**Kick-off: six-axis collaborative robot arm, 16 kg class**

Builders of packing lines and machine-tending cells ask us for an arm that they can build into their own machines, beside people and without a fence. They design their cells around it, so the interfaces are fixed and repairs happen at their customers' plants. It is a mid-priced product: cost matters, but not ahead of accuracy. Plan for 1,000 a year.

**Performance**
- Payload 16 kg. Reach 1,034 mm, from the shoulder's pitch axis to the last joint's axis.
- Tool speed 1 m/s with full load at full reach.
- Repeatability ±0.05 mm.
- At least 280° of travel at every joint.
- 10,000 h of two-shift work before a major overhaul.
- Under 45 kg, so that two people can lift it into place.

**Interfaces**
- Pedestal: four M8 on Ø170 and two 8 mm pins. Its top is Ø220, and no part of the foot but the cable plug may overhang it.
- Tool: ISO 9409-1-50-4-M6.
- Our existing control cabinet: 48 V, one cable with an 8-pin M23 plug. The arm may draw 410 W in a pick-and-place cycle.
- Grippers: 8-pin M12, 24 V at 1.5 A, with a few signals each way.

**Surroundings and safety**
- IP54. No cables outside the arm that could snag.
- ISO 10218-1 and ISO/TS 15066 apply. Two independent stop channels. The load must not drop when power fails, and a trapped person must be freed even with the cabinet dead.
- Operators guide the arm by hand and record points at the tool. They must see its state from any side.
- A failed joint is changed on site with hand tools.

We have our own turning, milling, assembly and test. Outside suppliers cover casting, forging, moulding, extrusion, sheet metal, coating, rubber, circuit boards and drive components.

# The design

**What 16 kg at full stretch asks of each joint**

The payload alone puts 16 × 9.81 × 1.034 = 162 N m on the shoulder pitch joint, J2. I estimate the arm's own weight at another 106 N m, so J2 holds 268 N m. At the elbow, J3, the payload gives 81 N m and the arm about 36, together 117.

Straight out is not quite the worst pose. With the wrist turned diagonally, the tool flange stands 1,076 mm from J2. J2 then holds about 275 N m, J3 about 123, and the first wrist joint about 28.

**A drive in every joint, in three sizes**

One alternative keeps the elbow's motor at the shoulder and drives through a belt. That moves 0.73 kg of stator and rotor back by 520 mm and relieves J2 by 3.7 N m, about 1%. It is not worth a belt, so each joint gets its own motor.

One drive size throughout would simplify spares. But a shoulder-sized gear weighs 3.1 kg against 0.58 kg for a wrist-sized one. Three of them in the wrist add about 72 N m at J2, and 340 N m is beyond its gear's rated 280. I use one size for J1 and J2, one for J3 and one for J4 to J6.

The links are 520 and 400 mm, with a 114 mm wrist offset: together 1,034. The wrist is offset, not in line, and J5 and J6 use the same housing. Upper arm and forearm run side by side with their axes 140 mm apart. Tubes of Ø112 and Ø88 pass with 40 mm between them, so the elbow can fold to ±160°.

**Gears without backlash**

A planetary reducer with 3 arcminutes of play would let the tool wander by 0.9 mm at full reach. Strain wave gears have practically none. Their hollow form leaves the middle free for cables, and their crossed roller bearing carries the next link.

| | J1, J2 | J3 | J4–J6 |
|---|---|---|---|
| Gear size | 32 | 25 | 17 |
| Rated / peak, N m | 280 / 433 | 140 / 204 | 43 / 70 |
| Worst holding load, N m | 275 | 123 | 28 |
| Motor, N m | 4.2 | 1.8 | 0.55 |
| Through a cold gear (× 101 × 0.70), N m | 297 | 127 | 39 |
| Brake × 101, N m | 505 | 202 | 61 |

Size 25 at the shoulder would have half the torque needed. The brakes hold at least 1.6 times the worst load. J1 carries no gravity torque on a level pedestal, but its bearing takes J2's 275 N m as a tilting moment, so it gets the same drive.

A 20-bit encoder on the output resolves 1.24 arcseconds, or 0.006 mm at full reach. A second ring on the rotor serves the motor.

**A cartridge that is finished on the bench**

Each drive is built and run in before it meets a casting. The motor carrier is 6061, turned, and holds the stator and the front bearing. That bearing is held axially on both rings, because the wave generator pushes both ways. A wave spring preloads the rear bearing, whose outer ring slides. Behind follow the brake, the encoders and a round driver board.

The seams need to be slim, and visible screw flanges would catch fingers. So each output flange slides into a spigot on the neighbouring link and is clamped by twelve radial countersunk screws. The next housing then covers them. I estimate that friction holds 460, 210 and 85 N m at the loosest fit, just above the gears' peaks; this has to be tested. In a brake stop the gear's friction adds to the brake: up to 505 / 0.70 = 720 N m at J1 and J2, 290 at J3 and 87 in the wrist. By these sums a loose flange then slips in every size, and the arm loses its calibration; its twelve screws still hold it in shear, at about 920 N each or less. Before release the flanges need more dowels or the brakes less torque, and the test must include a brake stop in each size. The flanges are C45 steel in the large joints and 7075 aluminium in the wrist, where mass costs most.

**Castings for the housings, tubes for the links**

A housing is a T: a barrel for the drive and a neck to the next link. Milling J2's from solid starts with a 12 kg block. Pressure die casting cannot free the neck's hollow, which is wider than its opening. Gravity casting in A356 on a sand core can, and suits six housings an arm. The skins are 3 to 5 mm thick, and only seats, holes and screw lanes are machined.

The upper arm is a cast tube, Ø112 with a 5 mm wall. At J2's peak torque it sees 433,000 / 43,000 = 10 MPa, so stiffness matters more than strength. Its root screws lean 8° outward: a driver held parallel to the tube would run into the J3 housing.

The forearm is turned from drawn 6061 tube and bonded onto spigots of elbow and J4 housing. Two 5 mm cross pins at each end back up the glue. In torsion the payload, up to 220 mm off the tube's axis, gives 35 N m, or about 440 N a pin.

Caps and their rings are PC-ABS mouldings over foam gaskets. Lip seals close the turning seams.

**Cables through the middle**

All joints stop short of half a turn either side of mid-travel, so the harness can simply twist inside a fixed-length tube; slip rings are not needed. The bundle is at most 4 mm across in a 17 mm bore, and 2.9 mm in the wrist's 8 mm bore. It carries 48 V, a CAN FD pair and two stop lines. At 410 W the supply current is 8.5 A; the cabinet fuses it at 12 A.

**Stopping, and letting go**

Stop line A opens the high side of every brake coil and B the low side, so either one shuts the brakes. Each then also disables the motor bridge by its own path. The tool keeps its power, so a gripper holds its part. When the supply itself fails the tool goes dead too, so every gripper must hold by a spring or lock itself.

Under each cap a hold-to-run button lifts that joint's brake. With the cabinet dead, a 48 V battery at the base socket feeds it.

**The tool end**

A turned sleeve carries two sealed buttons, the M12 socket and a silicone light ring lit by eight LEDs. The ISO flange closes it.

The ring's soft rim is Ø97. Flush with the Ø79 sleeve, it would be hidden from straight ahead by the flange and from straight behind by the wrist, which is Ø89. With J5 bent right back, J4's housing would pass this rim with only 114 − 44.5 − 48.5 = 21 mm, and a finger needs 25. So J5 stops at 150° either way, where almost 27 mm are left.

**Assembly and service**

The wrist is built from the tool inward. The forearm is bonded, pinned and proof-loaded before any drive goes in. Then J1 and J2 are stacked on the base, the upper arm is bolted on and the forearm inserted. As each joint is closed, its board goes in through the cap opening and the harness is plugged in.

To change a drive, the fitter takes out the driver board, unscrews the housing from the cap side, slides it off and removes the radial screws. In the wrist, the bus plugs' housings must come off the wires first.

**Check against the brief**

- Payload: not shown yet. J2's 275 N m of 280, and J3's 123 of the 127 that its motor lifts cold, rest on my estimate of the arm's weight, which must first be worked out from the model. By that estimate it is met with the load's centre up to 1,080 mm from J2, which in the diagonal pose is only 4 mm off the flange. Beyond that J2 takes 1 kg less for each 70 mm, and J4 holds 16 kg only up to about 120 mm off the flange (90 to lift it through a cold gear), however the elbow is bent. So a gripper costs payload at full stretch.
- Reach: met, 1,034 mm.
- Tool speed: met at full reach, if the same estimate holds; J2 turns at 55°/s of its 120 and lifts 268 of its 297 N m.
- Repeatability: to be tested.
- Travel: met, 320° at J3, 300° at J5 and 350° elsewhere. There are no hard stops; software sets the limits, so it must be safety-rated, which has still to be shown, and must also keep the wrist off the upper arm when the elbow is folded, and the tool head off the forearm when J5 is bent back.
- Life: not met yet; the gears need a limit that the controller has still to get. In work that stays at full stretch and full load, J2's gear lasts about 10,000 × (178/268)³ = 2,900 h at 2,000 rpm. At that speed 10,000 h needs a mean torque below 178 N m at J2, 87 N m at J3 and 31 N m in the wrist. At full stretch 1 m/s turns J2's motor at only 930 rpm, which still gives no more than 2,900 × 2,000 / 930 = 6,200 h. The next gear size adds about 4 kg in gears alone, and with its heavier housings the arm would reach its 45 kg limit or pass it. So the controller must hold such work to a mean that also suits the diagonal pose, with its 275 and 123 N m: 2,000 × (178/275)³ = 540 rpm at J2's motor and 2,000 × (87/123)³ = 710 rpm at J3's, or 32 and 42°/s at the joints, which gives both gears their 10,000 h. At full stretch that is a mean of 0.58 m/s; single moves keep their 1 m/s. The buyer has yet to be asked about this. The rotor bearings' life must be worked out, and that of seals and twisting harness tested.
- Mass: met, about 40 kg.
- Pedestal: met; the foot is Ø190 and the socket reaches 97 mm from the centre. Tool, cabinet and gripper connections: met, by four M6 on Ø50, an 8-pin M23, and an 8-pin M12 with 24 V, 1.5 A and three signals each way.
- 410 W and IP54: to be tested. The sealed housings shed heat only through their skin, so thermistors slow the cycle from 90 °C in a winding.
- No outside cables: met.
- ISO 10218-1 and ISO/TS 15066: missed at 1 m/s with full load. For a blow to the chest (280 N, 25 N/mm, 40 kg) the 16 kg alone allow only 280 / √(25,000 × 40 × 16 / 56) = 0.52 m/s, and the arm's own mass lowers that. So the controller must go slower near people, or a scanner slow it as they come; neither is provided. The rest is to be tested. Collisions are sensed from motor current, through the gear's friction.
- Two stop channels and holding without power: provided, the part only with a gripper that holds by itself; to be tested.
- Freeing a person: missed, since it takes a key and too much time; to be tested. Four cap screws come out first, and the arm must be propped. Each cap needs a rubber plug that a hand can pull to reach the button. The button's place on each board, clear of sockets and harness, has still to be worked out, and with it the hole above. The boards lie 22 mm below the face of the cap, in the wrist 14.5 mm, so either a finger must fit through the hole or the button must be taller. The battery and a prop that screws longer, not yet in the parts list, must come with the arm and be kept at the cell, since a plain one catches the arm but cannot lift it off a person. The controller lets the brake go in steps of 1°, but without the prop a helper would have to hold 268 / 1.034 = 259 N at full stretch, and to raise the arm must push harder still, against the gear's friction; the release with the prop also has to be tested.
- Hand guiding: the buttons are there; how the arm feels through its gears' friction is to be tested. ISO 10218-1 also asks for an enabling device and an emergency stop there, which must be added.
- Visible state: met all round the tool head. The light ring stands out (97 − 89) / 2 = 4 mm past the wrist and 9 mm past the flange, so it also shows from straight behind, except where the wrist's neck covers it, and from straight ahead. A gripper wider than 97 mm still hides it from straight ahead; that side stays open and needs a second light. How bright the rim is, 11 mm out from the light pipes, has to be tested.
- Repair on site: met with hand tools, followed by calibration.
- Cost: not costed; to be done for 1,000 a year before release.

The model that follows has no plugs in its caps yet. It stays unreleased until they are in and the other changes and proofs named above are done.

design.py (build123d, millimetres) builds the pieces and their assembly, and ends with product, the parts list, where each made piece names the folder of its shop programs. Its other words: bodies: what moves as one, the first standing still; joins: how the copies of a body hold; joints: a tree, each at 0 in the pose drawn; couples: gears, screws, belts and cables; order: each copy with the way it comes from, and how far; show: about six seconds of the product at work; stands: false if it is held, hung or bolted down; mounted: what a wall, door or bench holds; carries: the load of its use; yearly: how many are made in a year; spec: the ratings, loads, sizes and flows of such a product; drives: what moves each axis; tools: tool points with their payload; harnesses: wires and cables with their ends, holds and runs, cut to length. Part 1 of 3:

FILE: design.py
"""Six-axis collaborative arm: 16 kg payload, 1034 mm reach, a hollow strain wave drive in every joint."""

import math
from functools import cache

from build123d import *


# Links
SHOULDER_HEIGHT = 180
UPPER_ARM = 520
FOREARM = 400
TOOL_LENGTH = 46
POSE = (0, -144.5, 115, -150.5, -90, 0)
LIMITS = ((-175, 175), (-265, 85), (-160, 160), (-265, 85), (-150, 150), (-175, 175))  # J5 stops while a finger still fits between light ring and J4 housing
PAYLOAD = 16  # kg
RATIO = 101  # 200 teeth fixed, 202 driven

# Fits, on diameter
PLAY = 0.04
SLIP = 0.12  # registers of bolted flanges
PRESS = 0.012  # bearing seats, k5 and N7
BOND = 0.1
RETAINED = 0.025  # a code ring set in retaining compound
SLIDING = 0.02  # a floating bearing ring in its seat, and a dowel in its slot
NOSE_TAPER, NOSE_LENGTH = 0.4, 3  # leads an output flange into its spigot without jamming
RUBBER_FIT, CABLE_GRIP = 1.04, 0.85  # a rubber bush to its hole, and its bore to the bundle
LEAD = 0.5  # lead-in chamfer
EDGE = 0.3  # broken edge
SEAM = 0.5  # gap between two links that turn

# Metric screws
PITCH = {2: 0.4, 2.5: 0.45, 3: 0.5, 4: 0.7, 5: 0.8, 6: 1}
CLEAR = {2: 2.4, 2.5: 2.9, 3: 3.4, 4: 4.5, 5: 5.5, 6: 6.6, 8: 9}
HEAD = {2: 3.8, 2.5: 4.5, 3: 5.5, 4: 7, 5: 8.5, 6: 10}
COUNTERBORE = {2: 4.2, 2.5: 5, 3: 6, 4: 7.5, 5: 9.5}
KEY = {2: 1.5, 2.5: 2, 3: 2.5, 4: 3, 5: 4, 6: 5}
SMALL_KEY = {2.5: 1.5, 3: 2, 4: 2.5, 5: 3}  # button and countersunk heads
BUTTON_HEAD = {2.5: (4.7, 1.4), 3: (5.7, 1.65), 4: (7.6, 2.2)}
SUNK_HEAD = 2.24  # ISO 10642 head, in thread diameters
SUNK_BELOW = 0.3


class Bolts:
    """A screw circle: thread, screw length, count, circle diameter and the angle of the first; oblong sets four on the corners of a rectangle."""

    def __init__(self, m, length, count, circle, first=0, oblong=False):
        self.m, self.length, self.count, self.circle, self.first = m, length, count, circle, first
        self.angles = [first, 180 - first, 180 + first, -first] if oblong else [first + 360 * k / count for k in range(count)]
        self.points = [polar(circle / 2, a) for a in self.angles]


def polar(radius, angle):
    return radius * math.cos(math.radians(angle)), radius * math.sin(math.radians(angle))


class Sizes:
    def __init__(self, **sizes):
        vars(self).update(sizes)


# Behind the brake: heights above its rear face, alike in all joints
HUB_FRONT, HUB_SCREW, SHAFT_END, HUB_FLOOR, DISC_FRONT, RING_SEAT, RING_TOP = 0.5, 2.6, 4.2, 5, 5.5, 6.5, 8
READER_FRONT, TUBE_SCREW, WINDOW_TOP, DECK_FRONT, COLLAR_TOP, TAIL_FRONT, DECK_REAR = 9, 9.4, 10.5, 11, 11.5, 12, 16
TIE_AT, POST_WIDTH, TIE_NOTCH, LEG_GRIP, READER_GRIP, NOTCH_RADIUS = 5, 10, 4, 12, 3, 3.5
SPACER, BOARD_THICK, SET_SCREW, PILLAR_STUD, PILLAR_TAP = 5, 1.6, 2.5, 5, 4
BOARD_FRONT = DECK_REAR + SPACER
BRIDGE_PITCH, PAD_AT, PAD_SIZE = 11.5, -26.5, (17, 7, SPACER + 0.3)  # the half bridges of J1 to J3, and the gap pad under each

# Cable tube, encoders and driver: one set for J1 to J3 and one for the wrist
ARM_REAR = Sizes(
    name="Arm", tube_d=22, tube_bore=17, tube_seat=21, tube_flat=10, tube_flange=42, tube_bolts=Bolts(3, 8, 3, 34, 60), tube_seal=(28, 4), tube_bearing="6705",
    bearing="6807", waves=4, wave_strip=(2.5, 0.5), shaft_bore=26, shaft_tail=34, flats=32, brake_hub=42,
    hub_collar=46, hub_recess=42, motor_ring=(46, 60), output_ring=(30, 40), reader=(34, 72), reader_bolts=Bolts(2, 5, 3, 67, 90), windows=(30, 51),
    pillars=Bolts(3, 5, 4, 87, 45), pillar_flats=5, board_d=104, board_hole=16, board_notch=41, notch_widths=(26, 16, 26), pegged=())
WRIST_REAR = Sizes(
    name="Wrist", tube_d=12, tube_bore=8, tube_seat=11.7, tube_flat=5.5, tube_flange=29, tube_bolts=Bolts(2.5, 6, 3, 22, 60), tube_seal=(16, 3), tube_bearing="6702",
    bearing="6804", waves=3, wave_strip=(2.5, 0.4), shaft_bore=14, shaft_tail=19.5, flats=18, brake_hub=24,
    hub_collar=32, hub_recess=28, motor_ring=(31, 42), output_ring=(19, 26), reader=(22, 52), reader_bolts=Bolts(2, 5, 3, 47, 90), windows=(22, 36.5),
    pillars=Bolts(2.5, 5, 4, 60, 45), pillar_flats=4.5, board_d=76, board_hole=12, board_notch=30, notch_widths=(14, 13, 22),
    pegged=((19.2, 0), (25.8, 90), (16.8, 180)))
PEG_D, PEG_PITCH = 1.7, 5  # Nano-Fit sockets, at the radius and angle of "pegged"

BEARINGS = {"6702": (15, 21, 4), "6705": (25, 32, 4), "6804": (20, 32, 7), "6805": (25, 37, 7), "6807": (35, 47, 7), "6808": (40, 52, 7), "6909": (45, 68, 12)}
BEARING_GRAMS = {"6702": 4, "6705": 7, "6805": 22, "6807": 29, "6808": 33, "6909": 130}
C3_BEARINGS = ("6805", "6808", "6909")  # the front bearings, which are pressed by both rings, have the wider clearance C3
INNER_RING, BALL, RING_GAP = 0.3, 0.62, 0.4  # the inner ring's and a ball's share of a bearing's section, and the gap round the inner ring
ABUTMENT, RELIEF = 2, 0.5  # the carrier's shoulder bears on the outer ring alone
SEAL_RECESS = 0.2  # the 6808's seals lie behind its faces, clear of the shaft's snap ring
# Snap rings of the front bearing. They have an even section and no lugs, to clear rotor shaft and carrier. root and groove: the groove's diameter and width;
# it is wider than its ring on the bearing's side. split: between the ring's ends; land: the metal behind the groove
BORE_RINGS = {
    37: Sizes(standard="Seeger SB 37", thick=1.5, width=2.3, split=5, root=38.2, groove=1.6, land=1.5),
    52: Sizes(standard="DIN 472", thick=2, width=5.1, split=12, root=55, groove=2.15, land=4.5),
    68: Sizes(standard="DIN 472", thick=2.5, width=5.1, split=12, root=71, groove=2.65, land=4.5)}
# room: between shaft seal and bearing, where the ring runs; way: the carrier's bore that it passes while spread over the shaft
SHAFT_RINGS = {
    25: Sizes(standard="Seeger SW 25", thick=1.2, width=1.75, split=5, root=24.2, groove=1.3, room=2, way=30),
    40: Sizes(standard="DIN 471", thick=1.75, width=4, split=5, root=37.5, groove=1.85, room=2.5, way=48.5),
    45: Sizes(standard="DIN 471", thick=1.75, width=4, split=5, root=42.5, groove=1.85, room=2.5, way=53.5)}
TUBE_CORD = 1  # O-ring under the cable tube's flange
GLAND_CORD, GLAND_DEPTH, GLAND_WIDTH = 1, 0.8, 1.3  # O-rings round the output encoder's bearing, the buttons and the tool socket
GLAND_LEAD, GLAND_LEAD_ANGLE = 0.8, 18  # the cone that leads a button's or the socket's O-ring into the sleeve; its mouth is wider than the ring
GLAND_FLOOR = GLAND_LEAD + GLAND_WIDTH
LANE_DEPTH = 0.5  # a lane is milled down the cast wall to each of the drive's screws
TUBE_FLANGE, WAVE_SPRING, PLATE_LIP, PILOT, SEAL_WIDTH, SPOT_FACE = 2, 2, 1, 1.5, 4, 1
PLATE_PILOT = 2.5  # reaches past the carrier's lead-in into the stator's bore, and centres the rear bearing on it
SEAL_GROOVE, GROOVE_DEPTH, SEAL_SQUEEZE = (1, 3.2), 1.3, 0.4  # the seam seal's seat on a spigot
GASKET, GASKET_SEAT = 1.5, 1  # closed-cell nitrile foam, squeezed by a third; the larger caps bow between their screws and take it thicker
RING_LIP, CAP_SKIRT, CAP_FLANGE = 0.9, 2, 1.5
GATE_FLAT, GATE_RELIEF = 0.8, 8  # a cap is gated on a flat of its flange, which is set midway between two screws; the gasket is relieved there, inside its sealing land
BOSS_D, BOSS_DEPTH = 10, 14  # for the cap screws
MARK_D, NECK_MARK_D, MARK_LENGTH = 2, 2.5, 3  # zero marks at the seams
NOTCH_ANGLES = (0, 180, 270)  # ways past the driver board: bus, motor, brake and encoder


class Drive(Sizes):
    """One size of joint. z runs from the turning seam to the cap, x along the housing's neck."""

    def __init__(self, **sizes):
        super().__init__(**sizes)
        self.spigot_d = self.gear_d - 1
        self.gasket_d = self.d - 2 * RING_LIP - 0.2
        self.gasket_bore, self.gasket_notch = self.cap_d - 3, BUTTON_HEAD[self.cap_bolts.m][0] + 0.5
        self.gate_reliefs = [polar((self.cap_d - GATE_RELIEF) / 2 + CAP_FLANGE + LEAD, a + 45) for a in self.cap_bolts.angles]
        self.carrier_way = self.carrier_d + 0.6
        self.flange_front = self.gear_front - self.flange_thick
        self.race_front = self.gear_front + self.spline_length
        self.spigot_top = self.race_front - 0.7
        self.gear_rear = self.gear_front + self.gear_length
        self.shaft_front = self.gear_front + self.cam_bolts.m + 1 + self.cam_web
        self.shoulder = self.gear_rear + self.carrier_flange
        self.shoulder_top = self.shoulder + self.shoulder_thick
        self.floor = self.gear_rear - PILOT + self.carrier_web
        self.shaft_ring, self.bore_ring = SHAFT_RINGS[BEARINGS[self.bearing][0]], BORE_RINGS[BEARINGS[self.bearing][1]]
        self.snap_at = self.floor - self.bore_ring.land - self.bore_ring.thick
        self.bearing_front = self.snap_at - BEARINGS[self.bearing][2]
        self.nose = self.bearing_front - self.shaft_ring.room - SEAL_WIDTH
        self.stator_front = self.floor + 2
        self.stator_rear = self.stator_front + self.stator_length
        self.rotor_front, self.rotor_rear = self.stator_front + 3, self.stator_rear - 3
        self.carrier_rear = self.stator_rear + 4
        self.plate_front, self.plate_rear = self.carrier_rear - PLATE_PILOT, self.carrier_rear + self.plate_thick
        self.plate_rim = self.plate_rear - PILOT
        self.bearing_rear = self.plate_rear - PLATE_LIP - WAVE_SPRING - BEARINGS[self.rear.bearing][2]
        self.brake_rear = self.plate_rear + self.brake_length
        self.dowel_at = (-(self.flange_d + self.port_bore) / 4, 0)


SHOULDER = Drive(
    name="Shoulder", d=151, length=175, neck_at=95, cap_d=130, ring_height=6, ring_band=2.8, cap_wall=3, cap_seat=2.8, cap_bolts=Bolts(3, 10, 4, 140, 45),
    # the inside of J1 and J2
    gasket=3, gasket_seat=1.8, cap_step=3.4, lane_d=20, cup_d=100, cup_bore=82, cup_bolts=Bolts(3, 16, 4, 91, 58, oblong=True), board="Arm",
    rear=ARM_REAR, room_d=142, shoulder_thick=9, port_bore=118, flange_d=130, flange_thick=8, dowel=(4, 10), rim_bolts=Bolts(5, 14, 12, 141, 15), rim_at=12.5,
    gear=32, gear_d=142, gear_front=6, gear_length=42, spline_d=110, spline_length=15, race_d=116, flex_d=80, cam_web=5, o_ring=(120, 1.5), spline_ring=(85, 1.5),
    gear_bolts=Bolts(5, 25, 12, 132), hold_bolts=Bolts(4, 12, 2, 132, 45), output_bolts=Bolts(5, 16, 16, 100), cam_bolts=Bolts(4, 12, 4, 36.5, 45),
    carrier_d=122, carrier_flange=8, carrier_web=5.5, bearing="6909", seal_d=55, stator_d=106, stator_bore=69, stator_length=47, rotor_bore=46,
    plate_thick=7, lead_hole=12, lead_slot=6, plate_bolts=Bolts(4, 16, 6, 114, 30), brake_d=80, brake_length=24, brake_bolts=Bolts(4, 30, 3, 72),
    motor="4.2 N m, 890 W", brake="5 N m", amps=17.5, rated=280, peak=433, speed=120,
    grams=dict(flexspline=1550, spline=1200, cam=350, stator=1780, rotor=600, brake=600, disc=70))
ELBOW = Drive(
    name="Elbow", d=117, length=136, neck_at=75, cap_d=98, ring_height=5, ring_band=2.2, cap_wall=2.6, cap_seat=2.4, cap_bolts=Bolts(2.5, 8, 4, 108, 45),
    # the inside of J3
    gasket=2, gasket_seat=1.2, cap_step=2.6, lane_d=16, cup_d=94, cup_bore=76, cup_bolts=Bolts(3, 16, 4, 85, 58, oblong=True), board="Elbow",
    rear=ARM_REAR, room_d=110, shoulder_thick=7, port_bore=88, flange_d=100, flange_thick=7, dowel=(4, 10), rim_bolts=Bolts(4, 10, 12, 109, 15), rim_at=9.5,
    gear=25, gear_d=110, gear_front=5, gear_length=34, spline_d=85, spline_length=11, race_d=89, flex_d=61, cam_web=4, o_ring=(92, 1.5), spline_ring=(66, 1.5),
    gear_bolts=Bolts(4, 20, 12, 102), hold_bolts=Bolts(3, 10, 2, 102, 45), output_bolts=Bolts(4, 16, 16, 77), cam_bolts=Bolts(3, 10, 4, 34, 45),
    carrier_d=94, carrier_flange=6, carrier_web=4.5, bearing="6808", seal_d=50, stator_d=80, stator_bore=54, stator_length=28, rotor_bore=41,
    plate_thick=6, lead_hole=11, lead_slot=6, plate_bolts=Bolts(3, 10, 6, 87, 30), brake_d=72, brake_length=14, brake_bolts=Bolts(3, 20, 3, 65),
    motor="1.8 N m, 570 W", brake="2 N m", amps=12, rated=140, peak=204, speed=180,
    grams=dict(flexspline=720, spline=560, cam=160, stator=580, rotor=150, brake=230, disc=45))
WRIST = Drive(
    name="Wrist", d=89, length=110, neck_at=60, cap_d=71, ring_height=4.6, ring_band=2, cap_wall=2.4, cap_seat=2.2, cap_bolts=Bolts(2.5, 8, 4, 81, 45),
    # the inside of J4 to J6
    gasket=GASKET, gasket_seat=GASKET_SEAT, cap_step=2.2, lane_d=12, cup_d=67, cup_bore=53, cup_bolts=Bolts(2.5, 16, 4, 60, 58, oblong=True), board="Wrist",
    rear=WRIST_REAR, room_d=81.5, shoulder_thick=5, port_bore=62, flange_d=72, flange_thick=5, dowel=(3, 8), rim_bolts=Bolts(3, 8, 12, 79, 15), rim_at=7.5,
    gear=17, gear_d=80, gear_front=5, gear_length=26.5, spline_d=60, spline_length=7.5, race_d=63, flex_d=42, cam_web=3, o_ring=(66, 1), spline_ring=(46, 1),
    gear_bolts=Bolts(3, 16, 12, 74), hold_bolts=Bolts(2, 6, 2, 74, 45), output_bolts=Bolts(3, 10, 16, 54), cam_bolts=Bolts(2.5, 6, 4, 20.5, 45),
    carrier_d=67, carrier_flange=4.5, carrier_web=3.5, bearing="6805", seal_d=32, stator_d=56, stator_bore=36, stator_length=21, rotor_bore=26,
    plate_thick=6, lead_hole=8, lead_slot=4, plate_bolts=Bolts(2.5, 10, 6, 61.5, 30), brake_d=48, brake_length=11, brake_bolts=Bolts(2.5, 16, 3, 42.5),
    motor="0.55 N m, 175 W", brake="0.6 N m", amps=3.8, rated=43, peak=70, speed=180,
    grams=dict(flexspline=300, spline=220, cam=60, stator=220, rotor=50, brake=90, disc=14))
DRIVES = (SHOULDER, SHOULDER, ELBOW, WRIST, WRIST, WRIST)
# rated and peak are within the gears' limits of average and of repeated torque; their nominal torques, for 10 000 h at 2000 rpm, are 178, 87 and 31 N m.
# Through a cold gear of 70% the motors give 297, 127 and 39 N m, through a warm one of 78% 331, 142 and 43. Size 32 is the largest that the shoulder takes, and sets the load curve:
# 16 kg with its centre up to 1080 from J2; beyond that, 1 kg less for each 70.

# Necks of the T housings: diameter, length from the housing's axis, blend radius, and the end wall's thickness
# Each is bored deeper than that wall, so that the cast fillet behind it leaves no knife edge
J1_NECK = Sizes(d=150, length=90, blend=8, wall=8, bored=10)
J2_NECK = Sizes(d=140, length=92, blend=9, wall=17, bored=18, thread=12, o_ring=110)  # blind threads outside the O-ring
J3_NECK = Sizes(d=112, length=72, blend=8, wall=12, bored=13, thread=14.5, o_ring=102)  # through threads inside the O-ring
WRIST_NECK = Sizes(d=88, length=54, blend=8, wall=5, bored=7)
CAST_WALL, CAST_FILLET = 5, 2
NECK_CORD, NECK_GROOVE, NECK_GROOVE_DEPTH = 1.5, 2, 1.15

# Base
FOOT_D, FOOT_HEIGHT, WAIST_AT, BASE_BLEND = 190, 17, 76, 20
BASE_TOP = SHOULDER_HEIGHT - SHOULDER.neck_at
BASE_BOLTS = Bolts(8, 35, 4, 170, 45)
POCKET_FLOOR, POCKET_RADIUS, POCKET_ANGLE = 20, 8.5, 48
BASE_PINS = Bolts(8, 10, 2, 170, 90)  # locating holes 8 H7
BASE_MOUTH, BASE_LEDGE, BASE_WALL, BASE_ROOF, RIB_D = 112, 134, 7, 75, 54
COVER_D, COVER_SEAT, COVER_SHEET, COVER_GASKET, COVER_BOLTS = 156, 4, 2, 141, Bolts(3, 8, 6, 148)
BRIDGE_X, BRIDGE_SPAN, BRIDGE_WIDTH, BRIDGE_SHEET, BRIDGE_SEAT, BRIDGE_SCREW, EARTH_ANGLE = -20, 115, 11, 3, 12, 4, 135
SOCKET_Z, SOCKET_SEAT, SOCKET_THREAD, SOCKET_PITCH, SOCKET_BODY = 36, 81, 25, 1.5, 14
SOCKET_SPOT, SOCKET_BOSS, SOCKET_WALL = 40, 80, 12  # the seat takes a 27 mm socket spanner
FUSE_BOARD, FUSE_BOARD_Y, FUSE_BOLTS = (32, 28), -26, Bolts(3, 5, 2, 20, 90)  # the stop lines' fuses, on the cable bridge

# Upper arm
UPPER_LENGTH = UPPER_ARM - J2_NECK.length - J3_NECK.length
COLLAR_D, COLLAR_BAND, COLLAR_LENGTH, COLLAR_WALL, COLLAR_STRETCH = 142, 20, 32, 2.2, 3
UPPER_BORE, UPPER_FLANGE_D, UPPER_FLANGE, REGISTER = 102, 138, 10, 3
ROOT_REGISTER, ROOT_BOLTS = 106, Bolts(6, 20, 12, 122, 15)
ROOT_LEAN = 8  # the root screws lean outward, so that a straight driver clears the tube and the J3 housing
TIP_REGISTER, TIP_BORE, TIP_BOLTS = 72, 64, Bolts(6, 20, 8, 86, 22.5)
TIP_SEAT, TIP_SEAT_DEPTH = 99, 1.5  # back-faced for the screws' heads; both circles are tightened to 8 N m, 160 MPa under a head

# Elbow and forearm
ELBOW_D, ELBOW_DROP, ELBOW_RUN, ELBOW_FULLNESS = 116, 65, 80, 2.25
FOREARM_LENGTH = FOREARM - ELBOW_RUN - WRIST_NECK.length
FOREARM_BORE, LAP_D, LAP_BORE, LAP_LENGTH, LAP_DOWEL = 76, 78, 68, 26, (2.5, 8)  # bonded spigots
LAP_STEP, LAP_LAND = 0.3, 3  # spigot and seat are stepped: a land at each end centres them and shuts in a glue line of 0.2
LAP_PIN, LAP_PIN_ANGLES = (5, 10), (90, 270)  # cross pins that carry the wrist without the bond; filled and painted over
LAP_PIN_LEVELS = (LAP_LENGTH / 2, FOREARM_LENGTH - LAP_LENGTH / 2)
LAP_DOWEL_AT = (-(LAP_D + WRIST_NECK.d) / 4, 0)

# Tool head: depths from the J6 seam
TOOL_BAND, TOOL_CONE, LIGHT_WIDTH, TOOL_SPLIT, TOOL_D = 6.5, 9, 4.5, 34, 79
PILOT_D, PILOT_HEIGHT, RECESS_D, RECESS_DEPTH, TOOL_PIN, TOOL_BOLTS = 63, 6.5, 31.5, 12, (6, 7), Bolts(6, 8, 4, 50, 45)  # ISO 9409-1-50-4-M6
HEAD_BOLTS, HEAD_SEAT = Bolts(3, 10, 8, 68, 22.5), 36
BUTTON_AT, BUTTON_D, BUTTON_SEAT, BUTTON_THREAD, BUTTON_PITCH, BUTTON_BODY, BUTTON_ANGLES = 25.5, 14, 36, 12, 0.75, 11, (90, 270)
BUTTON_FLATS, BUTTON_TAIL = 9, 4.5  # the hexagon by which a button is tightened from inside
PORT_AT, PORT_ANGLE, PORT_SEAT, PORT_THREAD, PORT_PITCH, PORT_BODY = 24, 315, 38, 14, 1, 12
PORT_FLATS, PORT_CORNERS, PORT_HEAD, PORT_STEP = 17, 19, 4.5, 14.3  # its hexagon stands on a milled flat, 3 proud of the sleeve for a socket spanner
LIGHT_BORE, LIGHT_WINDOW, LIGHT_ANGLES, TOOL_ROOM, TOOL_FLOOR, LEDGE_TOP, LEDGE_BORE = 75, 2.5, range(0, 360, 45), 61, 30, 4, 44
LIGHT_STRETCH, LIGHT_SQUEEZE = 1.5, 0.3  # the ring seals the windows: under size on its bore, and over on each side
LIGHT_PIPE = 9  # from each LED to the ring
LIGHT_D, LIGHT_RIM = 97, 3  # the ring's rim stands out past the wrist, and is thin enough to clear the tool socket's spanner
HEAD_DOWEL, HEAD_DOWEL_AT = (3, 6), (-35.5, 0)  # clocks the tool flange on the sleeve
HEAD_SLOT = Sizes(length=4, width=HEAD_DOWEL[0] + SLIDING, depth=HEAD_DOWEL[1] / 2 + EDGE)  # radial, for that dowel: the register alone centres the flange
SIDE_NOTCH = Sizes(width=10, depth=2, centre=26)  # in the register, under each button and the socket; it stops short of the O-ring's seat
TOOL_CORD, TOOL_BOARD_D, TOOL_BOARD_BOLTS = 1, 56, Bolts(2.5, 6, 4, 49, 22.5)

# Nets on the boards' sockets, from pin 1 on
LINK_NETS = ("+48V", "GND", "CAN_H", "CAN_L", "STOP_A", "STOP_B")
WRIST_RAIL, TOOL_RAIL = "+48V_WRIST", "+48V_IN"  # behind the fuse on J3's driver, and ahead of that on the tool board
ENCODER_NETS = ("+3V3", "GND", "SCK", "MISO", "MOSI", "CS_MOTOR", "CS_JOINT")
BRAKE_NETS = ("+48V_BRAKE", "BRAKE")
THERMISTOR_NETS = ("WINDING_HEAT", "GND")
STOP_INLETS = ("STOP_A_IN", "STOP_B_IN")  # ahead of their fuses
TOOL_NETS = ("+24V", "GND", "DO0", "DO1", "DI0", "DI1", "AI", "AO")

UP = (Align.CENTER, Align.CENTER, Align.MIN)
DOWN = (Align.CENTER, Align.CENTER, Align.MAX)
FLIP = Rot(180, 0, 0)


# ---------------------------------------------------------------- features


def outline(*corners):
    """(radius, z) points of a turned section from its corners (diameter, z) or (diameter, z, chamfer)."""
    spots, points = [Vector(c[0] / 2, c[1]) for c in corners], []
    for k, corner in enumerate(corners):
        neighbours = (spots[k - 1], spots[(k + 1) % len(spots)])
        points += [spots[k] + (n - spots[k]).normalized() * corner[2] for n in neighbours] if len(corner) > 2 else [spots[k]]
    return [(p.X, p.Y) for p in points]


def turned(points, on=Plane.XY, mode=Mode.ADD):
    """Revolves a section about the z axis of a plane."""
    section = Face(Wire.make_polygon([on.from_local_coords((r, 0, z)) for r, z in points]))
    revolve(section, Axis(on.origin, on.z_dir), mode=mode)


def ring(bore, d, z0, z1, mode=Mode.ADD):
    turned(outline((bore, z0), (d, z0), (d, z1), (bore, z1)), mode=mode)


def holes(points, d, z0, z1, on=Plane.XY, mode=Mode.SUBTRACT):
    """Holes along the z axis of a plane, from z0 to z1."""
    with Locations(*[on.location * Pos(x, y, min(z0, z1)) for x, y in points]):
        Cylinder(d / 2, abs(z1 - z0), align=UP, mode=mode)


def radial(angles, radius, z):
    """Places on a cylinder, their z axes pointing outward."""
    return [Rot(0, 0, a) * Pos(radius, 0, z) * Rot(0, 90, 0) for a in angles]


def radial_holes(angles, d, z, outer, inner):
    with Locations(*radial(angles, outer, z)):
        Cylinder(d / 2, outer - inner, align=DOWN, mode=Mode.SUBTRACT)


def leaning(bolts, lean):
    """The places of a screw circle on a joint face, their z axes leaning outward."""
    return [Rot(0, 0, a) * Pos(bolts.circle / 2, 0, 0) * Rot(0, lean, 0) for a in bolts.angles]


def mark_points(d, angle):
    return [polar(d / 2, angle), polar(d / 2, angle + 180)]


def zero_marks(d, angle, on=Plane.XY):
    """The marks on a link that meet those of the housing when the joint stands at zero."""
    holes(mark_points(d, angle), MARK_D, -SEAM, -SEAM - MARK_LENGTH, on)


def neck_marks(s, neck):
    """The like marks on the end of a neck that takes a tube."""
    holes(mark_points(neck.d, 90), NECK_MARK_D, 0, -MARK_LENGTH, neck_plane(s, neck))


def thread_depth(bolts, grip):
    """A blind thread goes two pitches past the screw's tip."""
    return bolts.length - grip + 2 * PITCH[bolts.m]


def spigot_corners(s):
    """The outside of the spigot that reaches into the next housing, from the seam up."""
    return [(s.spigot_d, -SEAM), (s.spigot_d, s.spigot_top, LEAD)]


def socket_corners(s):
    """The seat of an output flange in that spigot, from the top down."""
    return [(s.flange_d, s.spigot_top, LEAD), (s.flange_d, s.flange_front), (s.port_bore, s.flange_front)]


def rim_screw_places(s):
    return radial(s.rim_bolts.angles, s.spigot_d / 2 - SUNK_BELOW, s.rim_at)


def spigot_details(s, on=Plane.XY):
    """Seal groove, countersunk radial holes and dowel hole of a spigot"""
    root = s.spigot_d - 2 * GROOVE_DEPTH
    turned(outline((root, SEAL_GROOVE[0]), (s.gear_d, SEAL_GROOVE[0]), (s.gear_d, SEAL_GROOVE[1]), (root, SEAL_GROOVE[1])), on, Mode.SUBTRACT)
    m, mouth = s.rim_bolts.m, SUNK_HEAD * s.rim_bolts.m
    wall = (s.spigot_d - s.flange_d) / 2 + 1
    for place in rim_screw_places(s):
        turned(outline((0, 1), (mouth + 2, 1), (CLEAR[m], (CLEAR[m] - mouth) / 2), (CLEAR[m], -wall), (0, -wall)), Plane(on.location * place), Mode.SUBTRACT)
    holes([s.dowel_at], s.dowel[0], s.flange_front, s.flange_front - s.dowel[1] / 2, on)


def port(s, wall, on=Plane.XY):
    """The end of a link that takes an output flange"""
    turned(outline((s.port_bore, -wall), (s.spigot_d - 4, -wall), (s.spigot_d - 4, -SEAM), *spigot_corners(s), (s.port_bore, s.spigot_top)), on)
    turned(outline((0, s.spigot_top), (s.flange_d + 2 * LEAD, s.spigot_top), (s.flange_d, s.spigot_top - LEAD), *socket_corners(s)[1:], (s.port_bore, -wall), (0, -wall)), on, Mode.SUBTRACT)


def lap(wall, on):
    """A spigot that is bonded into the forearm tube"""
    d = LAP_D - BOND
    turned(outline((0, 0), (d + LAP_STEP, 0), (d + LAP_STEP, LAP_LAND), (d, LAP_LAND), (d, LAP_LENGTH, 1), (0, LAP_LENGTH)), on)
    for place in radial(LAP_PIN_ANGLES, LAP_D / 2, LAP_LENGTH / 2):
        holes([(0, 0)], LAP_PIN[0], 0, -LAP_PIN[1], Plane(on.location * place))
    holes([(0, 0)], LAP_BORE, -wall, LAP_LENGTH, on)
    holes([LAP_DOWEL_AT], LAP_DOWEL[0], 0, -LAP_DOWEL[1] / 2, on)


# ---------------------------------------------------------------- housings


def neck_plane(s, neck):
    return Plane((neck.length, 0, s.neck_at), x_dir=(0, 0, 1), z_dir=(1, 0, 0))


@cache
def tee(s, neck):
    """Barrel and neck with their blend, running on past all three ends."""
    past = 40
    with BuildPart() as body:
        with BuildSketch(Plane((0, 0, -past), x_dir=(-1, 0, 0))):
            Circle(s.d / 2)
        extrude(amount=s.length + 2 * past)
        with BuildSketch(neck_plane(s, neck).offset(-neck.length)):
            Circle(neck.d / 2)
        extrude(amount=neck.length + past)
        fillet([e for e in body.edges() if e.geom_type not in (GeomType.LINE, GeomType.CIRCLE)], neck.blend)
    return body.part


@cache
def housing_room(s, neck):
    """The cored room behind the gear's shoulder and in the neck"""
    with BuildPart() as barrel:
        with Locations((0, 0, s.shoulder_top)):
            Cylinder(s.room_d / 2, s.length + 10 - s.shoulder_top, rotation=(0, 0, 180), align=UP)
        fillet(barrel.edges().sort_by(Axis.Z)[0], CAST_FILLET)
    with BuildPart() as room:
        with BuildSketch(neck_plane(s, neck).offset(-neck.length)):
            Circle(neck.d / 2 - CAST_WALL)
        extrude(amount=neck.length - neck.wall)
        split(bisect_by=Plane.XY.offset(s.shoulder_top))
        fillet(room.edges().filter_by(Axis.X).group_by(Axis.Z)[0], 2 * CAST_FILLET)
        fillet(room.faces().sort_by(Axis.X)[-1].edges(), CAST_FILLET)
        add(barrel.part)
        holes(s.cap_bolts.points, BOSS_D, s.length - BOSS_DEPTH, s.length + 10)
    return room.part


def housing(s, neck, seam=0):
    """What all T housings share: skin, room, gear seat, screw circles and zero marks."""
    add(tee(s, neck))
    with Locations((neck.length - seam, 0, 0)):
        Box(2 * s.d, 2 * s.d, s.length, align=(Align.MAX, Align.CENTER, Align.MIN), mode=Mode.INTERSECT)
    add(housing_room(s, neck), mode=Mode.SUBTRACT)
    turned(outline((0, 0), (s.gear_d + 2 * LEAD, 0), (s.gear_d, LEAD), (s.gear_d, s.shoulder), (s.carrier_way, s.shoulder), (s.carrier_way, s.shoulder_top), (0, s.shoulder_top)), mode=Mode.SUBTRACT)
    holes(s.gear_bolts.points, CLEAR[s.gear_bolts.m], s.shoulder, s.shoulder_top)
    holes(lane_points(s), s.lane_d, s.shoulder_top - SPOT_FACE, s.length)
    holes(s.cap_bolts.points, s.cap_bolts.m, s.length, s.length - thread_depth(s.cap_bolts, s.cap_seat))
    holes(mark_points(s.d, 0), MARK_D, 0, MARK_LENGTH)


def lane_points(s):
    return [polar((s.room_d - s.lane_d) / 2 + LANE_DEPTH, a) for a in s.gear_bolts.angles]


def ported_housing(s, neck):
    with BuildPart() as piece:
        housing(s, neck, SEAM)
        end = neck_plane(s, neck)
        port(s, neck.wall, end)
        holes([(0, 0)], s.port_bore, 0, -neck.bored, end)
        spigot_details(s, end)
        zero_marks(neck.d, 90, end)
    return piece.part


def flanged_housing(s, neck, register, bolts, lean=0, marked=False):
    with BuildPart() as piece:
        housing(s, neck)
        end = neck_plane(s, neck)
        turned(outline((0, 0), (register + 2 * LEAD, 0), (register, -LEAD), (register, -neck.bored), (0, -neck.bored)), end, Mode.SUBTRACT)
        for place in leaning(bolts, lean):
            holes([(0, 0)], bolts.m, 1, -neck.thread, Plane(end.location * place))
        inner, outer = neck.o_ring + NECK_CORD - NECK_GROOVE, neck.o_ring + NECK_CORD + NECK_GROOVE
        turned(outline((inner, 0), (outer, 0), (outer, -NECK_GROOVE_DEPTH), (inner, -NECK_GROOVE_DEPTH)), end, Mode.SUBTRACT)
        holes([(-bolts.circle / 2, 0)], s.dowel[0], 0, -s.dowel[1] / 2, end)
        if marked:
            neck_marks(s, neck)
    return piece.part


def make_j1_housing():
    return ported_housing(SHOULDER, J1_NECK)


def make_j2_housing():
    return flanged_housing(SHOULDER, J2_NECK, ROOT_REGISTER, ROOT_BOLTS, ROOT_LEAN, marked=True)


def make_j3_housing():
    return flanged_housing(ELBOW, J3_NECK, TIP_REGISTER, TIP_BOLTS)


def make_j4_housing():
    with BuildPart() as piece:
        housing(WRIST, WRIST_NECK)
        end = neck_plane(WRIST, WRIST_NECK)
        lap(WRIST_NECK.wall, end)
        holes([(0, 0)], LAP_BORE, 0, -WRIST_NECK.bored, end)
        neck_marks(WRIST, WRIST_NECK)
    return piece.part


def make_wrist_housing():
    return ported_housing(WRIST, WRIST_NECK)


# ---------------------------------------------------------------- base

BRIDGE_ENDS = [(BRIDGE_X, BRIDGE_SPAN / 2), (BRIDGE_X, -BRIDGE_SPAN / 2)]
FUSE_POSTS = [(x, FUSE_BOARD_Y + y) for x, y in FUSE_BOLTS.points]
EARTH_AT = polar((BASE_MOUTH + BASE_LEDGE) / 4, EARTH_ANGLE)
BASE_FLANK = [(FOOT_D / 2, FOOT_HEIGHT), (J1_NECK.d / 2, WAIST_AT)]


def base_room():
    """The cored room, with a rib behind each bolt pocket and a boss for the socket"""
    with BuildPart() as room:
        turned(outline((0, POCKET_FLOOR), (FOOT_D - 2 * BASE_WALL - 2, POCKET_FLOOR, 4), (J1_NECK.d - 2 * BASE_WALL, BASE_ROOF, 3), (0, BASE_ROOF)))
        holes([polar(FOOT_D / 2 + 1, a) for a in BASE_BOLTS.angles], RIB_D, 0, BASE_TOP)
        holes([(SOCKET_WALL - SOCKET_SEAT - SOCKET_BOSS / 2, 0)], SOCKET_BOSS, 0, BASE_TOP)
    return room.part


def base_outline():
    top = [(c[0], c[1] + BASE_TOP, *c[2:]) for c in spigot_corners(SHOULDER) + socket_corners(SHOULDER)]
    rebate = COVER_SEAT + GASKET_SEAT
    return outline((COVER_D + 1, 0, LEAD), (FOOT_D, 0, 1), *[(2 * r, z) for r, z in BASE_FLANK], (J1_NECK.d, BASE_TOP - SEAM), *top,
                   (SHOULDER.port_bore, POCKET_FLOOR), (BASE_MOUTH, POCKET_FLOOR), (BASE_MOUTH, BRIDGE_SEAT, LEAD), (BASE_LEDGE, BRIDGE_SEAT),
                   (BASE_LEDGE, rebate), (COVER_GASKET + 1, rebate), (COVER_GASKET + 1, COVER_SEAT), (COVER_D + 1, COVER_SEAT))


def make_base():
    s = SHOULDER
    with BuildPart() as piece:
        with BuildSketch(Plane.XZ) as section:
            Polygon(*base_outline(), align=None)
            fillet([v for v in section.vertices() if (round(v.X, 3), round(v.Y, 3)) in BASE_FLANK], BASE_BLEND)
        revolve(axis=Axis.Z)
        add(base_room(), mode=Mode.SUBTRACT)
        tip = BASE_BOLTS.circle / 2 - POCKET_RADIUS / math.sin(math.radians(POCKET_ANGLE))
        x, y = polar(50, POCKET_ANGLE)
        with BuildSketch(mode=Mode.PRIVATE) as pocket:
            Polygon((tip, 0), (tip + x, -y), (tip + x, y), align=None)
            fillet(pocket.vertices().sort_by(Axis.X)[0], POCKET_RADIUS)
        for angle in BASE_BOLTS.angles:
            extrude(Pos(0, 0, POCKET_FLOOR) * Rot(0, 0, angle) * pocket.sketch, BASE_TOP, mode=Mode.SUBTRACT)
        holes(BASE_BOLTS.points, CLEAR[BASE_BOLTS.m], 0, POCKET_FLOOR)
        holes(BASE_PINS.points, BASE_PINS.m, 0, BASE_PINS.length)
        holes(COVER_BOLTS.points, COVER_BOLTS.m, COVER_SEAT, COVER_SEAT + thread_depth(COVER_BOLTS, COVER_SHEET))
        holes([*BRIDGE_ENDS, EARTH_AT], BRIDGE_SCREW, BRIDGE_SEAT, POCKET_FLOOR + 1)
        radial_holes([180], SOCKET_SPOT, SOCKET_Z, FOOT_D / 2, SOCKET_SEAT)
        radial_holes([180], SOCKET_THREAD, SOCKET_Z, SOCKET_SEAT, SOCKET_SEAT - SOCKET_BODY - 3)
        spigot_details(s, Plane.XY.offset(BASE_TOP))
        zero_marks(J1_NECK.d, 90, Plane.XY.offset(BASE_TOP))
    return piece.part


def make_base_cover():
    with BuildPart() as piece:
        Cylinder(COVER_D / 2, COVER_SHEET, align=UP)
        holes(COVER_BOLTS.points, CLEAR[COVER_BOLTS.m], 0, COVER_SHEET)
    return piece.part


def make_base_gasket():
    with BuildPart() as piece:
        ring(BASE_LEDGE, COVER_GASKET, 0, GASKET)
    return piece.part


def cable_bridge_blank():
    with BuildPart() as piece:
        with BuildSketch():
            SlotCenterToCenter(BRIDGE_SPAN, BRIDGE_WIDTH, rotation=90)
        extrude(amount=BRIDGE_SHEET)
        holes([(0, y) for _, y in BRIDGE_ENDS], CLEAR[BRIDGE_SCREW], 0, BRIDGE_SHEET)
        holes([(0, POST_WIDTH / 2), (0, -POST_WIDTH / 2)], TIE_NOTCH, 0, BRIDGE_SHEET)
    return piece.part


def make_cable_bridge():
    with BuildPart() as piece:
        add(cable_bridge_blank())
        holes(FUSE_POSTS, FUSE_BOLTS.m, 0, BRIDGE_SHEET)
    return piece.part


def make_stop_fuse_board():
    with BuildPart() as piece:
        with BuildSketch():
            RectangleRounded(*FUSE_BOARD, 2)
        extrude(amount=BOARD_THICK)
        holes(FUSE_BOLTS.points, FUSE_BOLTS.m + 0.2, 0, BOARD_THICK)
    return piece.part


# ---------------------------------------------------------------- upper arm, elbow and forearm


def root_back(d):
    """The height of the root flange's back, a cone that stands square to its screws."""
    c, s = polar(1, ROOT_LEAN)
    return (UPPER_FLANGE - s * (d - ROOT_BOLTS.circle) / 2) / c


def upper_arm_outline():
    root, tip, end, seat = ROOT_REGISTER - SLIP, TIP_REGISTER - SLIP, UPPER_LENGTH, UPPER_LENGTH - UPPER_FLANGE
    return outline((UPPER_BORE, -REGISTER), (root, -REGISTER, LEAD), (root, 0), (UPPER_FLANGE_D, 0, LEAD), (UPPER_FLANGE_D, root_back(UPPER_FLANGE_D), LEAD),
                   (J3_NECK.d, root_back(J3_NECK.d), 1), (J3_NECK.d, end), (tip, end), (tip, end + REGISTER, LEAD), (TIP_BORE, end + REGISTER, 1),
                   (TIP_BORE, seat), (TIP_SEAT, seat), (TIP_SEAT, seat - TIP_SEAT_DEPTH), (UPPER_BORE, seat - TIP_SEAT_DEPTH))


def make_upper_arm_tube():
    d, length = SHOULDER.dowel
    with BuildPart() as piece:
        turned(upper_arm_outline())
        for place in leaning(ROOT_BOLTS, ROOT_LEAN):
            holes([(0, 0)], CLEAR[ROOT_BOLTS.m], -1, UPPER_FLANGE + 1, Plane(place))
        holes(TIP_BOLTS.points, CLEAR[TIP_BOLTS.m], UPPER_LENGTH - UPPER_FLANGE, UPPER_LENGTH)
        holes([(-ROOT_BOLTS.circle / 2, 0)], d, 0, length / 2 + 0.5)
        holes([(-TIP_BOLTS.circle / 2, 0)], d, UPPER_LENGTH, UPPER_LENGTH - length / 2 - 0.5)
    return piece.part


def make_collar():
    inner = UPPER_FLANGE_D - COLLAR_STRETCH
    with BuildPart() as piece:
        with BuildSketch(Plane.XZ) as section:
            Polygon(*outline((inner + 0.2, 0), (COLLAR_D, 0), (COLLAR_D - 0.7, COLLAR_BAND), (J3_NECK.d + 2, COLLAR_LENGTH), (J3_NECK.d + 0.2, COLLAR_LENGTH),
                             (J3_NECK.d + 0.3, COLLAR_LENGTH - COLLAR_WALL), (inner - 0.3, COLLAR_BAND - 1)), align=None)
            fillet([v for v in section.vertices() if abs(v.Y - COLLAR_BAND) < 2], 2)
        revolve(axis=Axis.Z)
    return piece.part


ELBOW_END = Plane((ELBOW_RUN, 0, -ELBOW_DROP), x_dir=(0, 0, -1), z_dir=(1, 0, 0))


@cache
def elbow_body(wall=0):
    """A quarter bend that narrows from the J3 seam to the forearm: circles between its back and its throat."""
    wide, slim, sections = ELBOW_D / 2, WRIST_NECK.d / 2, []
    for step in range(9):
        c, s = polar(1, 90 * step / 8)
        full = (abs(c) ** ELBOW_FULLNESS + s**ELBOW_FULLNESS) ** (-1 / ELBOW_FULLNESS)
        back = Vector(ELBOW_RUN - (ELBOW_RUN + wide) * full * c, 0, -SEAM - (ELBOW_DROP - SEAM + slim) * full * s)
        throat = Vector(ELBOW_RUN - (ELBOW_RUN - wide) * c, 0, -SEAM - (ELBOW_DROP - SEAM - slim) * s)
        across = throat - back
        sections.append(Face(Wire.make_circle(across.length / 2 - wall, Plane((back + throat) / 2, x_dir=across, z_dir=across.cross(Vector(0, 1, 0))))))
    with BuildPart() as body:
        loft(sections)
    return body.part


ELBOW_WALL = 9  # under the output flange


def elbow_room():
    with BuildPart() as room:
        add(elbow_body(CAST_WALL))
        split(bisect_by=Plane.XY.offset(-ELBOW_WALL), keep=Keep.BOTTOM)
        split(bisect_by=ELBOW_END.offset(-CAST_WALL), keep=Keep.BOTTOM)
    return room.part


def make_elbow():
    with BuildPart() as piece:
        add(elbow_body())
        add(elbow_room(), mode=Mode.SUBTRACT)
        port(ELBOW, ELBOW_WALL)
        spigot_details(ELBOW)
        zero_marks(ELBOW_D, 0)
        lap(CAST_WALL, ELBOW_END)
    return piece.part


def forearm_outline():
    mouth, land, seat = LAP_D + LAP_STEP, LAP_LENGTH - 1 - LAP_LAND, LAP_LENGTH + 1
    end = [(FOREARM_BORE, seat), (LAP_D, seat), (LAP_D, land), (mouth, land - 1), (mouth, 0, LEAD), (WRIST_NECK.d, 0, EDGE)]
    return outline(*end, *[(d, FOREARM_LENGTH - z, *more) for d, z, *more in end[::-1]])


def make_forearm_tube():
    depth = LAP_DOWEL[1] / 2 + 1
    with BuildPart() as piece:
        turned(forearm_outline())
        holes([LAP_DOWEL_AT], LAP_DOWEL[0], 0, depth)
        holes([LAP_DOWEL_AT], LAP_DOWEL[0], FOREARM_LENGTH, FOREARM_LENGTH - depth)
        for z in LAP_PIN_LEVELS:
            radial_holes(LAP_PIN_ANGLES, LAP_PIN[0], z, WRIST_NECK.d / 2, LAP_BORE / 2)
    return piece.part

# ---------------------------------------------------------------- caps


def cap(s):
    d, under = s.cap_d - BOND, s.ring_height - s.cap_wall
    with BuildPart() as piece:
        turned(outline((0, under), (d - 2 * CAP_SKIRT - 0.2, under, LEAD), (d - 2 * CAP_SKIRT, s.gasket_seat), (d + 2 * CAP_FLANGE, s.gasket_seat),
                       (d + 2 * CAP_FLANGE - 0.1, s.cap_step), (d, s.cap_step), (d - 0.1, s.ring_height), (0, s.ring_height)))
        flat = Plane((0, d / 2 + CAP_FLANGE - GATE_FLAT, s.gasket_seat), z_dir=(0, *polar(1, 2)))  # with 2 degrees of draft
        split(bisect_by=flat, keep=Keep.BOTTOM)
    return piece.part


def cap_ring(s):
    r, inner = s.d / 2, s.cap_d / 2
    head = BUTTON_HEAD[s.cap_bolts.m][0] + 0.2
    with BuildPart() as piece:
        with BuildSketch(Plane.XZ):
            with BuildLine():
                Polyline((inner - 0.05, s.ring_height), (inner, s.cap_step), (inner + CAP_FLANGE, s.cap_step), (inner + CAP_FLANGE + 0.05, s.gasket_seat),
                         (r - RING_LIP - 0.05, s.gasket_seat), (r - RING_LIP, 0), (r, 0), (r - 0.05, s.ring_band))
                SagittaArc((r - 0.05, s.ring_band), (inner - 0.05, s.ring_height), -0.4)
            make_face()
        revolve(axis=Axis.Z)
        with BuildSketch():  # feet, by which the screws clamp the ring on the housing
            with PolarLocations(s.cap_bolts.circle / 2, s.cap_bolts.count, s.cap_bolts.first):
                Circle(head / 2)
                Rectangle((s.d - s.cap_bolts.circle - RING_LIP) / 2, head, align=(Align.MIN, Align.CENTER))
        extrude(amount=s.gasket_seat)
        holes(s.cap_bolts.points, CLEAR[s.cap_bolts.m], 0, s.cap_seat)
        with Locations(*[(x, y, s.cap_seat) for x, y in s.cap_bolts.points]):
            Cone(head / 2, head / 2 + 0.1, s.ring_height - s.cap_seat, align=UP, mode=Mode.SUBTRACT)
    return piece.part


def cap_gasket(s):
    with BuildPart() as piece:
        ring(s.gasket_bore, s.gasket_d, 0, s.gasket)
        with BuildSketch():
            with PolarLocations(s.d / 2, s.cap_bolts.count, s.cap_bolts.first):
                SlotCenterToCenter(s.d - s.cap_bolts.circle, s.gasket_notch)
            with Locations(*s.gate_reliefs):
                Circle(GATE_RELIEF / 2)
        extrude(amount=s.gasket, mode=Mode.SUBTRACT)
    return piece.part


# ---------------------------------------------------------------- made parts of a drive


def output_flange_outline(s):
    """A g6 pilot in the link's H7 spigot: it slides in cold, is turned until the dowel drops into its slot, and slides out again once the rim screws are out.
    At 6, 3 and 1.3 N m these draw the spigot onto it, and friction alone holds 610, 275 and 105 N m; at the widest fit 460, 210 and 85."""
    d, bore = s.flange_d - PLAY, s.rear.tube_d
    return outline((bore, s.flange_front, 1.4 * TUBE_CORD), (d - NOSE_TAPER, s.flange_front, LEAD), (d, s.flange_front + NOSE_LENGTH), (d, s.spigot_top, EDGE),
                   (s.spline_d, s.spigot_top, LEAD), (s.spline_d, s.gear_front), (bore, s.gear_front))


def dowel_slot(s):
    """Width and depth of the radial slot in an output flange."""
    return s.dowel[0] + SLIDING, s.dowel[1] / 2 + 0.5


def output_flange(s):
    with BuildPart() as piece:
        turned(output_flange_outline(s))
        holes(s.output_bolts.points, CLEAR[s.output_bolts.m], s.flange_front, s.gear_front)
        holes(s.rear.tube_bolts.points, s.rear.tube_bolts.m, s.flange_front, s.gear_front)
        width, depth = dowel_slot(s)
        with BuildSketch(Plane.XY.offset(s.flange_front)):
            SlotCenterPoint((-s.flange_d / 2, 0), s.dowel_at, width)
        extrude(amount=depth, mode=Mode.SUBTRACT)
        with Locations((*s.dowel_at, s.flange_front)):
            Cone(width / 2 + LEAD, 0, width / 2 + LEAD, align=UP, mode=Mode.SUBTRACT)
        radial_holes(s.rim_bolts.angles, s.rim_bolts.m, s.rim_at, s.flange_d / 2, s.spline_d / 2 - 1)
    return piece.part


def cable_tube_outline(s):
    r, front, end, step = s.rear, s.flange_front - TUBE_FLANGE, s.brake_rear + DECK_REAR, s.brake_rear + DISC_FRONT
    return outline((r.tube_bore, front, EDGE), (r.tube_flange, front, EDGE), (r.tube_flange, s.flange_front), (r.tube_d - PLAY, s.flange_front),
                   (r.tube_d - PLAY, step - 1), (r.tube_seat - PLAY, step), (r.tube_seat - PLAY, end, EDGE), (r.tube_bore, end))


def cable_tube(s):
    with BuildPart() as piece:
        turned(cable_tube_outline(s))
        holes(s.rear.tube_bolts.points, CLEAR[s.rear.tube_bolts.m], s.flange_front - TUBE_FLANGE, s.flange_front)
        with Locations((0, s.rear.tube_flat, s.brake_rear + RING_SEAT)):  # the flat that clocks the output encoder
            Box(s.rear.tube_d, 2, DECK_REAR, align=(Align.CENTER, Align.MIN, Align.MIN), mode=Mode.SUBTRACT)
    return piece.part


def motor_carrier_outline(s):
    seat = BEARINGS[s.bearing][1]
    nose, pilot, flange, lip, shoulder = s.flex_d - 1.5, s.race_d - PLAY, s.gear_d - 2 * SLIP, s.shaft_ring.way, seat - 2 * ABUTMENT
    relief = [(shoulder, s.bearing_front), (shoulder, s.bearing_front - RELIEF), (lip, s.bearing_front - RELIEF)] if lip < shoulder else [(lip, s.bearing_front)]
    return outline((s.seal_d, s.nose, LEAD), (nose, s.nose, LEAD), (nose, s.gear_rear - PILOT), (pilot, s.gear_rear - PILOT, EDGE), (pilot, s.gear_rear),
                   (flange, s.gear_rear, EDGE), (flange, s.shoulder, LEAD), (s.carrier_d, s.shoulder), (s.carrier_d, s.carrier_rear, EDGE),
                   (s.stator_d, s.carrier_rear, LEAD), (s.stator_d, s.stator_front), (s.stator_d - 4, s.stator_front), (s.stator_d - 4, s.floor),
                   (seat - PRESS, s.floor, EDGE), (seat - PRESS, s.bearing_front), *relief, (lip, s.nose + SEAL_WIDTH), (s.seal_d, s.nose + SEAL_WIDTH))


def hold_seat(s):
    return s.shoulder - s.hold_bolts.m - 0.4


def carrier_groove(s):
    """Bore, root, front and rear of the groove for the snap ring behind the front bearing."""
    rear = s.snap_at + s.bore_ring.thick
    return BEARINGS[s.bearing][1] - PRESS, s.bore_ring.root, rear - s.bore_ring.groove, rear


def motor_carrier(s):
    with BuildPart() as piece:
        turned(motor_carrier_outline(s))
        ring(*carrier_groove(s), Mode.SUBTRACT)
        holes(s.gear_bolts.points, CLEAR[s.gear_bolts.m], s.gear_rear, s.shoulder)
        holes(s.hold_bolts.points, CLEAR[s.hold_bolts.m], s.gear_rear, s.shoulder)
        holes(s.hold_bolts.points, COUNTERBORE[s.hold_bolts.m], hold_seat(s), s.shoulder)
        holes(s.plate_bolts.points, s.plate_bolts.m, s.carrier_rear, s.carrier_rear - thread_depth(s.plate_bolts, s.plate_thick - PILOT))
    return piece.part


def shaft_seats(s):
    """The ground seats (diameter, from, to): wave generator and seal, front bearing, rear bearing, brake disc and encoder hub."""
    front, (rear, _, width) = BEARINGS[s.bearing][0], BEARINGS[s.rear.bearing]
    return [(front - PLAY, s.shaft_front, s.bearing_front), (front + PRESS, s.bearing_front, s.snap_at), (rear + PRESS, s.bearing_rear, s.bearing_rear + width),
            (s.rear.shaft_tail - PLAY, s.bearing_rear + width + 1, s.brake_rear + SHAFT_END)]


def rotor_shaft_outline(s, stock=0):
    (cam, _, step), (front, _, _), (rear, _, tail), (hub, neck, end) = [(d + stock, a, b) for d, a, b in shaft_seats(s)]
    collar, abutment = BEARINGS[s.bearing][0] + 3.5, BEARINGS[s.rear.bearing][0] + 3
    seal, width = s.rear.tube_seal
    return outline((s.rear.shaft_bore, s.shaft_front + width), (seal, s.shaft_front + width), (seal, s.shaft_front, EDGE),
                   (cam, s.shaft_front, LEAD + stock / 2), (cam, step - 1), (front, step), (front, s.snap_at), (collar, s.snap_at), (collar, s.rotor_front),
                   (s.rotor_bore - PLAY, s.rotor_front), (s.rotor_bore - PLAY, s.bearing_rear - 1, LEAD), (abutment, s.bearing_rear - 1), (abutment, s.bearing_rear),
                   (rear, s.bearing_rear), (rear, tail), (hub, neck), (hub, end, EDGE + stock / 2), (s.rear.shaft_bore, end))


def shaft_groove(s):
    """Root, seat, front and rear of the groove for the snap ring before the front bearing."""
    front = s.bearing_front - s.shaft_ring.thick
    return s.shaft_ring.root, BEARINGS[s.bearing][0] + PRESS, front, front + s.shaft_ring.groove


def rotor_shaft(s):
    with BuildPart() as piece:
        turned(rotor_shaft_outline(s))
        ring(*shaft_groove(s), Mode.SUBTRACT)
        with Locations((0, 0, s.plate_rear)), PolarLocations(s.rear.flats / 2, 2, 90):
            Box(5, s.rear.shaft_tail, s.brake_length + SHAFT_END, align=(Align.MIN, Align.CENTER, Align.MIN), mode=Mode.SUBTRACT)
        holes(s.cam_bolts.points, s.cam_bolts.m, s.shaft_front, s.shaft_front + thread_depth(s.cam_bolts, s.cam_web))
    return piece.part


def lead_radius(s):
    """Where the motor's leads leave the stator."""
    return s.stator_d / 2 - s.lead_hole / 4


def brake_plate_outline(s):
    seat, boss, pilot = BEARINGS[s.rear.bearing][1] + PLAY, s.bearing_rear - LEAD, s.stator_d - PLAY
    return outline((seat, boss, LEAD), (seat + 5, boss, EDGE), (seat + 5, s.plate_front), (pilot, s.plate_front, EDGE), (pilot, s.carrier_rear),
                   (s.carrier_d, s.carrier_rear, EDGE), (s.carrier_d, s.plate_rim, EDGE), (s.cup_bore - PLAY, s.plate_rim), (s.cup_bore - PLAY, s.plate_rear, EDGE),
                   (seat - 5, s.plate_rear, EDGE), (seat - 5, s.plate_rear - PLATE_LIP), (seat, s.plate_rear - PLATE_LIP))


def brake_plate(s):
    with BuildPart() as piece:
        turned(brake_plate_outline(s))
        holes(s.plate_bolts.points, CLEAR[s.plate_bolts.m], s.bearing_rear, s.plate_rear)
        holes(s.brake_bolts.points, s.brake_bolts.m, s.bearing_rear, s.plate_rear)
        holes(s.cup_bolts.points, s.cup_bolts.m, s.bearing_rear, s.plate_rear)
        holes([(-lead_radius(s), 0)], s.lead_hole, s.bearing_rear, s.plate_rear)
        with Locations((-lead_radius(s), 0, s.bearing_rear)):  # open to the rim: the stator's leads are laid in with their plugs on
            Box(s.carrier_d / 2, s.lead_slot, s.plate_rear - s.bearing_rear, align=(Align.MAX, Align.CENTER, Align.MIN), mode=Mode.SUBTRACT)
    return piece.part


def motor_hub_outline(r):
    pilot, disc = r.motor_ring
    return outline((r.shaft_tail, HUB_FRONT, EDGE), (r.hub_collar, HUB_FRONT, EDGE), (r.hub_collar, HUB_FLOOR), (disc, HUB_FLOOR), (disc, RING_SEAT), (pilot - PLAY, RING_SEAT),
                   (pilot - PLAY, RING_TOP, EDGE), (r.hub_recess, RING_TOP), (r.hub_recess, HUB_FLOOR), (r.shaft_bore + 1, HUB_FLOOR), (r.shaft_bore + 1, SHAFT_END), (r.shaft_tail, SHAFT_END))


def motor_encoder_hub(r):
    with BuildPart() as piece:
        turned(motor_hub_outline(r))
        radial_holes([90], SET_SCREW, HUB_SCREW, r.hub_collar / 2, r.flats / 2)
    return piece.part


def output_hub_outline(r):
    (collar, disc), tail = r.output_ring, BEARINGS[r.tube_bearing][0]
    return outline((r.tube_seat, DISC_FRONT), (disc, DISC_FRONT), (disc, RING_SEAT), (collar - RETAINED, RING_SEAT), (collar - RETAINED, COLLAR_TOP, EDGE), (tail + 1.5, COLLAR_TOP),
                   (tail + 1.5, TAIL_FRONT), (tail + PRESS, TAIL_FRONT), (tail + PRESS, DECK_REAR, EDGE), (r.tube_seat, DECK_REAR, EDGE))


def output_encoder_hub(r):
    with BuildPart() as piece:
        turned(output_hub_outline(r))
        radial_holes([90], SET_SCREW, TUBE_SCREW, r.output_ring[0] / 2, r.tube_flat)
    return piece.part


def window_boxes(s):
    """(x0, y0, x1, y1) of the slots that leave the encoder housing four legs and a post to tie the harness to."""
    (across, along), far = s.rear.windows, s.cup_d / 2 + 1
    return [(-across / 2, -far, across / 2, far), (-far, POST_WIDTH / 2, far, along / 2), (-far, -along / 2, far, -POST_WIDTH / 2)]


def deck_notches(r):
    """Angle, inner radius and width of the ways through the deck for the motor's, the brake's and the reader's leads."""
    return [(angle, r.reader[1] / 2 - 1, width) for angle, width in zip(NOTCH_ANGLES[1:], r.notch_widths[1:])]


def encoder_housing_outline(s):
    seat, nest, front, rear = BEARINGS[s.rear.tube_bearing][1] + SLIDING, s.rear.reader[1] + PLAY, s.brake_rear + DECK_FRONT, s.brake_rear + DECK_REAR
    return outline((s.cup_bore, s.plate_rim, EDGE), (s.cup_d, s.plate_rim, EDGE), (s.cup_d, rear, LEAD), (seat, rear, EDGE), (seat, front, EDGE),
                   (nest, front), (nest, front - PILOT), (s.cup_bore, front - PILOT))


def deck_gland(s):
    """Bore, root, front and rear of the groove for the O-ring that centres the bearing's floating outer ring and keeps it from creeping."""
    _, d, width = BEARINGS[s.rear.tube_bearing]
    front = s.brake_rear + TAIL_FRONT + (width - GLAND_WIDTH) / 2
    return d, d + 2 * GLAND_DEPTH, front, front + GLAND_WIDTH
